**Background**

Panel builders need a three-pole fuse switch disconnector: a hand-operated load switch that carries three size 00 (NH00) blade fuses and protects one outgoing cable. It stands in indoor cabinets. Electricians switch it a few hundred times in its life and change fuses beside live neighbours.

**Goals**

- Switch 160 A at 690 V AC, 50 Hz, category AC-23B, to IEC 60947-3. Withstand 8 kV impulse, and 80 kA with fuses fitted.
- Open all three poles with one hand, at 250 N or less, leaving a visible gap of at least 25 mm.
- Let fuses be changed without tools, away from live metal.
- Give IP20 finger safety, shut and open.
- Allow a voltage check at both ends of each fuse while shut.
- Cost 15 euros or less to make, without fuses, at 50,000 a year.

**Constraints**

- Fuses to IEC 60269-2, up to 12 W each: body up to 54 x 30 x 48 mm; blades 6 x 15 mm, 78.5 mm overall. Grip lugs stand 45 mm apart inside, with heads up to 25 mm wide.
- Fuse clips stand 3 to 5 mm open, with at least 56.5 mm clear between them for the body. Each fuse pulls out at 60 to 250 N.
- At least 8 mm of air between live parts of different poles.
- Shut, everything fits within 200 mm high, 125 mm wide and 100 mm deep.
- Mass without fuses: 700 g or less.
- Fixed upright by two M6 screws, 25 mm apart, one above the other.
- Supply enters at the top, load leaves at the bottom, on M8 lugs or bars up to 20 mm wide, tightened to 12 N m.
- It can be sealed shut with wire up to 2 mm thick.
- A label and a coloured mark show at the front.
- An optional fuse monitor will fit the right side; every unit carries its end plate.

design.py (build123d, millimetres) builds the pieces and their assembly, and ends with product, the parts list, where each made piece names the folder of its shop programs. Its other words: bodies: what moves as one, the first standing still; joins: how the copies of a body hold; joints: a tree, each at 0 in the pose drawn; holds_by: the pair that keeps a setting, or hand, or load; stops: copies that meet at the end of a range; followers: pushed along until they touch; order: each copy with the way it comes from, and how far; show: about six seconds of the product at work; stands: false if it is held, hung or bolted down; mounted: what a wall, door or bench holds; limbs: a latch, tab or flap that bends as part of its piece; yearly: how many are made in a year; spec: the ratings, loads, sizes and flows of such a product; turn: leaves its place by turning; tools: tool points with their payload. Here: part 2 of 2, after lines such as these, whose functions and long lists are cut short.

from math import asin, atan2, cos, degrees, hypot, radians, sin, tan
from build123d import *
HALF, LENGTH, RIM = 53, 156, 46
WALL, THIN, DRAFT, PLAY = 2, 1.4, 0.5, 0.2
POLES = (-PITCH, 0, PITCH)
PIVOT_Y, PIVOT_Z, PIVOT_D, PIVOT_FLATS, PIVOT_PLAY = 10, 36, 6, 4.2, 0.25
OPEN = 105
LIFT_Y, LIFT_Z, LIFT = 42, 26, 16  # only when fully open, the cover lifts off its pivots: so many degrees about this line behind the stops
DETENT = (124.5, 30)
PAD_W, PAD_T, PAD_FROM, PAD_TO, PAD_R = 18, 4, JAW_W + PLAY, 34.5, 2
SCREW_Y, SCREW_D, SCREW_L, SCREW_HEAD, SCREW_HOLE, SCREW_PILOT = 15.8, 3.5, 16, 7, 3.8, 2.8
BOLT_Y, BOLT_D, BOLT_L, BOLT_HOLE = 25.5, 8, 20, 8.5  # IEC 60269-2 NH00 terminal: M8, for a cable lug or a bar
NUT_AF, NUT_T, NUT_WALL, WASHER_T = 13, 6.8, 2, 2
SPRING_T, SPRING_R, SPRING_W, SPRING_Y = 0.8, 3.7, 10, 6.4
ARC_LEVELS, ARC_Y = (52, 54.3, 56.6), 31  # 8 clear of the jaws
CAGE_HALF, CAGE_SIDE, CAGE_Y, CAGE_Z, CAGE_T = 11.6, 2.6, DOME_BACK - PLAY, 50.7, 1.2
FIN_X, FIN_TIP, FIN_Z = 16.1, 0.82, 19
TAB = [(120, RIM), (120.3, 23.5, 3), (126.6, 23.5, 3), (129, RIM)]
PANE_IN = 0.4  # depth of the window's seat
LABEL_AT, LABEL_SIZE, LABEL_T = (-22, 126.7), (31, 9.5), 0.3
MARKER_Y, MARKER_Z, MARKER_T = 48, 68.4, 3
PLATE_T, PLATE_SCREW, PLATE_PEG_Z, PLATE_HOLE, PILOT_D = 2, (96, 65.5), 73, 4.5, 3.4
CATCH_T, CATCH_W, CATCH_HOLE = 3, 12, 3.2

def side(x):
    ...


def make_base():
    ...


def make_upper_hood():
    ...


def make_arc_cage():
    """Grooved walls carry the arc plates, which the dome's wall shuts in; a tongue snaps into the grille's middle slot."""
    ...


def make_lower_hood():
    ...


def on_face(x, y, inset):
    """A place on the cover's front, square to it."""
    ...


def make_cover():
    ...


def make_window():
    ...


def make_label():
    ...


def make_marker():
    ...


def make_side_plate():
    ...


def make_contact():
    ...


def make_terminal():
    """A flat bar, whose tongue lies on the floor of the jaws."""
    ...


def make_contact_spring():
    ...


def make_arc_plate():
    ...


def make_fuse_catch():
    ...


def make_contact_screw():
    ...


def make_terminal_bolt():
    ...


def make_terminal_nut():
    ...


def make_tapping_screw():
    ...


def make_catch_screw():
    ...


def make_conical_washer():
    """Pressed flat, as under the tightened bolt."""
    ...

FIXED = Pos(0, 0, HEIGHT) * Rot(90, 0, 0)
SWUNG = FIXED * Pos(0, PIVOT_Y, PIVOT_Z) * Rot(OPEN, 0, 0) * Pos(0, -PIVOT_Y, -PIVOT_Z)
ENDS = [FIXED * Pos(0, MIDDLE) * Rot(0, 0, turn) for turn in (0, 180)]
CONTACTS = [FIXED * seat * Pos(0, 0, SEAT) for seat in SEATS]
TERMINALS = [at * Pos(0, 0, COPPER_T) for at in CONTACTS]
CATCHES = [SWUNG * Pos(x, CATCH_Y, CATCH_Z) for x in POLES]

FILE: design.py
if __name__ == "__main__":
    contact, spring, terminal = make_contact(), make_contact_spring(), make_terminal()
    arc_cage, arc_plate, catch = make_arc_cage(), make_arc_plate(), make_fuse_catch()
    bolt, nut, washer = make_terminal_bolt(), make_terminal_nut(), make_conical_washer()
    contact_screw, tapping_screw, catch_screw = make_contact_screw(), make_tapping_screw(), make_catch_screw()
    assembly = Compound(children=[
        FIXED * make_base(),  # Base-1
        *[at * contact for at in CONTACTS],  # Contact
        *[at * Pos(0, SPRING_Y, -SPRING_T) * spring for at in CONTACTS],  # Contact spring
        *[at * terminal for at in TERMINALS],  # Terminal
        *[at * Pos(0, SCREW_Y, PAD_T - PLAY) * contact_screw for at in TERMINALS],  # Contact screw
        *[at * Pos(0, BOLT_Y, -NUT_T) * nut for at in TERMINALS],  # Terminal nut
        *[at * Pos(0, BOLT_Y, PAD_T) * washer for at in TERMINALS],  # Conical washer
        *[at * Pos(0, BOLT_Y, PAD_T + WASHER_T) * bolt for at in TERMINALS],  # Terminal bolt
        ENDS[0] * make_upper_hood(),  # Upper hood-1
        *[ENDS[0] * Pos(x, CAGE_Y) * Rot(90, 0, 0) * arc_cage for x in POLES],  # Arc cage
        *[ENDS[0] * Pos(x, ARC_Y, z) * arc_plate for x in POLES for z in ARC_LEVELS],  # Arc plate
        ENDS[1] * make_lower_hood(),  # Lower hood-1
        SWUNG * make_cover(),  # Cover-1
        *[at * catch for at in CATCHES],  # Fuse catch
        *[at * Pos(0, 0, CATCH_T) * catch_screw for at in CATCHES],  # Catch screw
        SWUNG * Pos(FIN_X, MARKER_Y, MARKER_Z) * Rot(90, 0, 0) * make_marker(),  # Marker-1
        SWUNG * on_face(*LABEL_AT, PANE_IN + LABEL_T + PLAY / 2) * make_label(),  # Label-1
        SWUNG * make_window(),  # Window-1
        SWUNG * side(HALF).location * make_side_plate(),  # Side plate-1
        SWUNG * side(HALF + PLATE_T).location * Pos(PLATE_SCREW) * tapping_screw,  # Side screw-1
    ])


def made(name, material, finish, **more):
    return {name: {"folder": name.lower().replace(" ", "_"), "material": material, "finish": finish, **more}}


def copies(name, count):
    return [f"{name}-{i + 1}" for i in range(count)]


def direction(frame, *along):
    """A direction on the base or the cover, in the product's frame."""
    return [round(v, 4) for v in (frame * Pos(*along)).position - frame.position]


NYLON, GREY = "PA6-GF30 V0", "#b2b7ae plastic"
FRONT, FACE = direction(FIXED, 0, 0, 1), direction(SWUNG, 0, 0, 1)
HINGE = {"at": list((FIXED * Pos(0, PIVOT_Y, PIVOT_Z)).position), "axis": [1, 0, 0]}

product = {
    "name": "NH00 fuse switch disconnector, three-pole, 160 A, 690 V",
    "yearly": 50000,
    "pieces": {
        **made("Base", NYLON, GREY),
        **made("Upper hood", NYLON, GREY),
        **made("Lower hood", NYLON, GREY),
        **made("Cover", NYLON, GREY),
        **made("Side plate", NYLON, GREY),
        **made("Window", "PC V0", "clear"),
        **made("Marker", "PA6 V0", "#a9bd4c plastic"),
        **made("Label", "card", "white"),
        **made("Contact", "copper ETP", "silver"),  # the strip is rolled hard, R290
        **made("Contact spring", "stainless spring steel 301", "stainless steel", flexible=True),
        **made("Terminal", "copper ETP", "silver"),
        **made("Fuse catch", "PC V0", "clear"),
        **made("Arc cage", NYLON, GREY),
        **made("Arc plate", "steel DC01", "blackened steel"),
        "Contact screw": {"bought": "countersunk tapping screw ISO 7050 ST3.5 x 16", "material": "zinc steel", "finish": "zinc steel", "grams": 1,
                          "threads": [{"male": True, "d": SCREW_D, "pitch": -1.3, "from": [0, 0, (SCREW_D - SCREW_HEAD) / 2], "to": [0, 0, -SCREW_L]}]},
        "Side screw": {"bought": "TAPPING 4.2x13"},
        "Catch screw": {"bought": "TAPPING 2.9x9.5"},
        "Terminal bolt": {"bought": "ISO4017 M8x20", "finish": "zinc steel"},
        "Terminal nut": {"bought": "ISO4032 M8"},
        "Conical washer": {"bought": "conical spring washer M8, DIN 6796, 8.4 x 18 x 2", "material": "spring steel", "finish": "zinc steel", "grams": 3.1},
    },
    "bodies": {
        "base": ["Base-1"],
        "cover": ["Cover-1", "Window-1", "Label-1", "Marker-1", "Side plate-1", "Side screw-1", *copies("Fuse catch", 3), *copies("Catch screw", 3)],
    },
    "joins": [
        ["Upper hood-1", "Base-1", "snap"],
        ["Lower hood-1", "Base-1", "snap"],
        ["Window-1", "Cover-1", "glue"],  # a bead of sealant on the ledge shuts the seam over the live lugs
        ["Window-1", "Cover-1", "snap"],
        *[[cage, "Upper hood-1", "snap"] for cage in copies("Arc cage", 3)],
        *[[*pair, "weld"] for pair in zip(copies("Terminal", 6), copies("Contact", 6))],  # ultrasonic, 8 x 10, so that the jaws stay hard
        *[[*pair, "clamp"] for pair in zip(copies("Contact spring", 6), copies("Contact", 6))],
    ],
    # Shut, the tabs' detents and the jaws hold the cover; open, it rests on the stops, and only there can it be lifted off
    "joints": [{"name": "swing", "type": "hinge", "on": "base", "moves": "cover", **HINGE, "range": [-OPEN, 0], "holds_by": "hand"}],
    "stops": [{"joint": "swing", "at": at, "between": ["Cover-1", "Base-1"]} for at in (-OPEN, 0)],
    "limbs": [{"name": name, "of": "Cover-1", "box": [[x - WALL, TAB[0][0] - 1, 20], [x + WALL, TAB[-1][0] + 1, RIM - PLAY]],
               "at": list((SWUNG * Pos(x, DETENT[0], RIM)).position), "axis": direction(SWUNG, 0, -x / abs(x), 0), "range": [0, 3]}
              for name, x in (("left tab", 1 - HALF), ("right tab", HALF - 1))],
    "followers": [{"joint": name, "between": [name, "Base-1"], "toward": -1} for name in ("left tab", "right tab")],
    "order": [
        {"put": ["Base-1"]},
        {"put": copies("Terminal nut", 6), "from": FRONT, "travel": 60},
        # Each spring is spread to slide over its jaws
        *[step for i, at in enumerate(CONTACTS, 1) for step in (
            {"group": f"jaws {i}", "steps": [{"put": [f"Terminal-{i}"]},
                                             *[{"put": [f"{name}-{i}"], "from": direction(at, 0, -1, 0), "travel": 20} for name in ("Contact", "Contact spring")]]},
            {"put": [f"@jaws {i}"], "from": FRONT, "travel": 60})],
        *[{"put": copies(name, 6), "from": FRONT, "travel": 60} for name in ("Contact screw", "Conical washer", "Terminal bolt")],
        {"group": "arc hood", "steps": [{"put": ["Upper hood-1"]}, *[step for i in (1, 2, 3) for step in (
            {"group": f"chute {i}", "steps": [{"put": [f"Arc cage-{i}"]}, {"put": copies("Arc plate", 3 * i)[-3:], "from": [0, 0, -1], "travel": 20}]},
            {"put": [f"@chute {i}"], "from": direction(FIXED, 0, 0, -1), "travel": 60})]]},
        {"put": ["@arc hood"], "from": FRONT, "travel": 90},
        {"put": ["Lower hood-1"], "from": FRONT, "travel": 90},
        {"group": "cover", "steps": [
            {"put": ["Cover-1"]},
            *[{"put": names, "from": FACE, "travel": 30} for names in (copies("Fuse catch", 3), copies("Catch screw", 3), ["Marker-1"], ["Label-1"], ["Window-1"])],
            *[{"put": [name], "from": [1, 0, 0], "travel": 20} for name in ("Side plate-1", "Side screw-1")]]},
        # Off again: lift the open cover from its pivots, draw its toes down from behind the stops, and take it away to the front
        {"put": ["@cover"], "turn": {"at": list((FIXED * Pos(0, LIFT_Y, LIFT_Z)).position), "axis": [1, 0, 0], "angle": -LIFT},
         "path": [direction(FIXED, 0, -8, 1.1), direction(FIXED, 0, 0, 90)]},
    ],
    "show": [{"move": {"swing": -OPEN}, "seconds": 2}, {"move": {"swing": -OPEN}, "seconds": 1.5}, {"move": {"swing": 0}, "seconds": 2}],
    "stands": False,
    "mounted": ["Base-1"],
    # The fault current holds with fuses fitted; the mass is without them
    "spec": {"volts": 690, "amps": 160, "hz": 50, "ka": 80, "bil_kv": 8, "watts_lost": 9, "ip": 20, "grams": 730,
             "swap": {"pull": FRONT, "grip": "Cover-1", "release": "swing", "live": True, "tools": False},
             "loads": [{"on": "Contact-2", "newtons": 125, "way": FRONT}],  # half a fuse's greatest pull, for a moment, into the two M6 fixings
             "mates": [[name, "NH00 base"] for name in copies("Contact", 3)]},
}
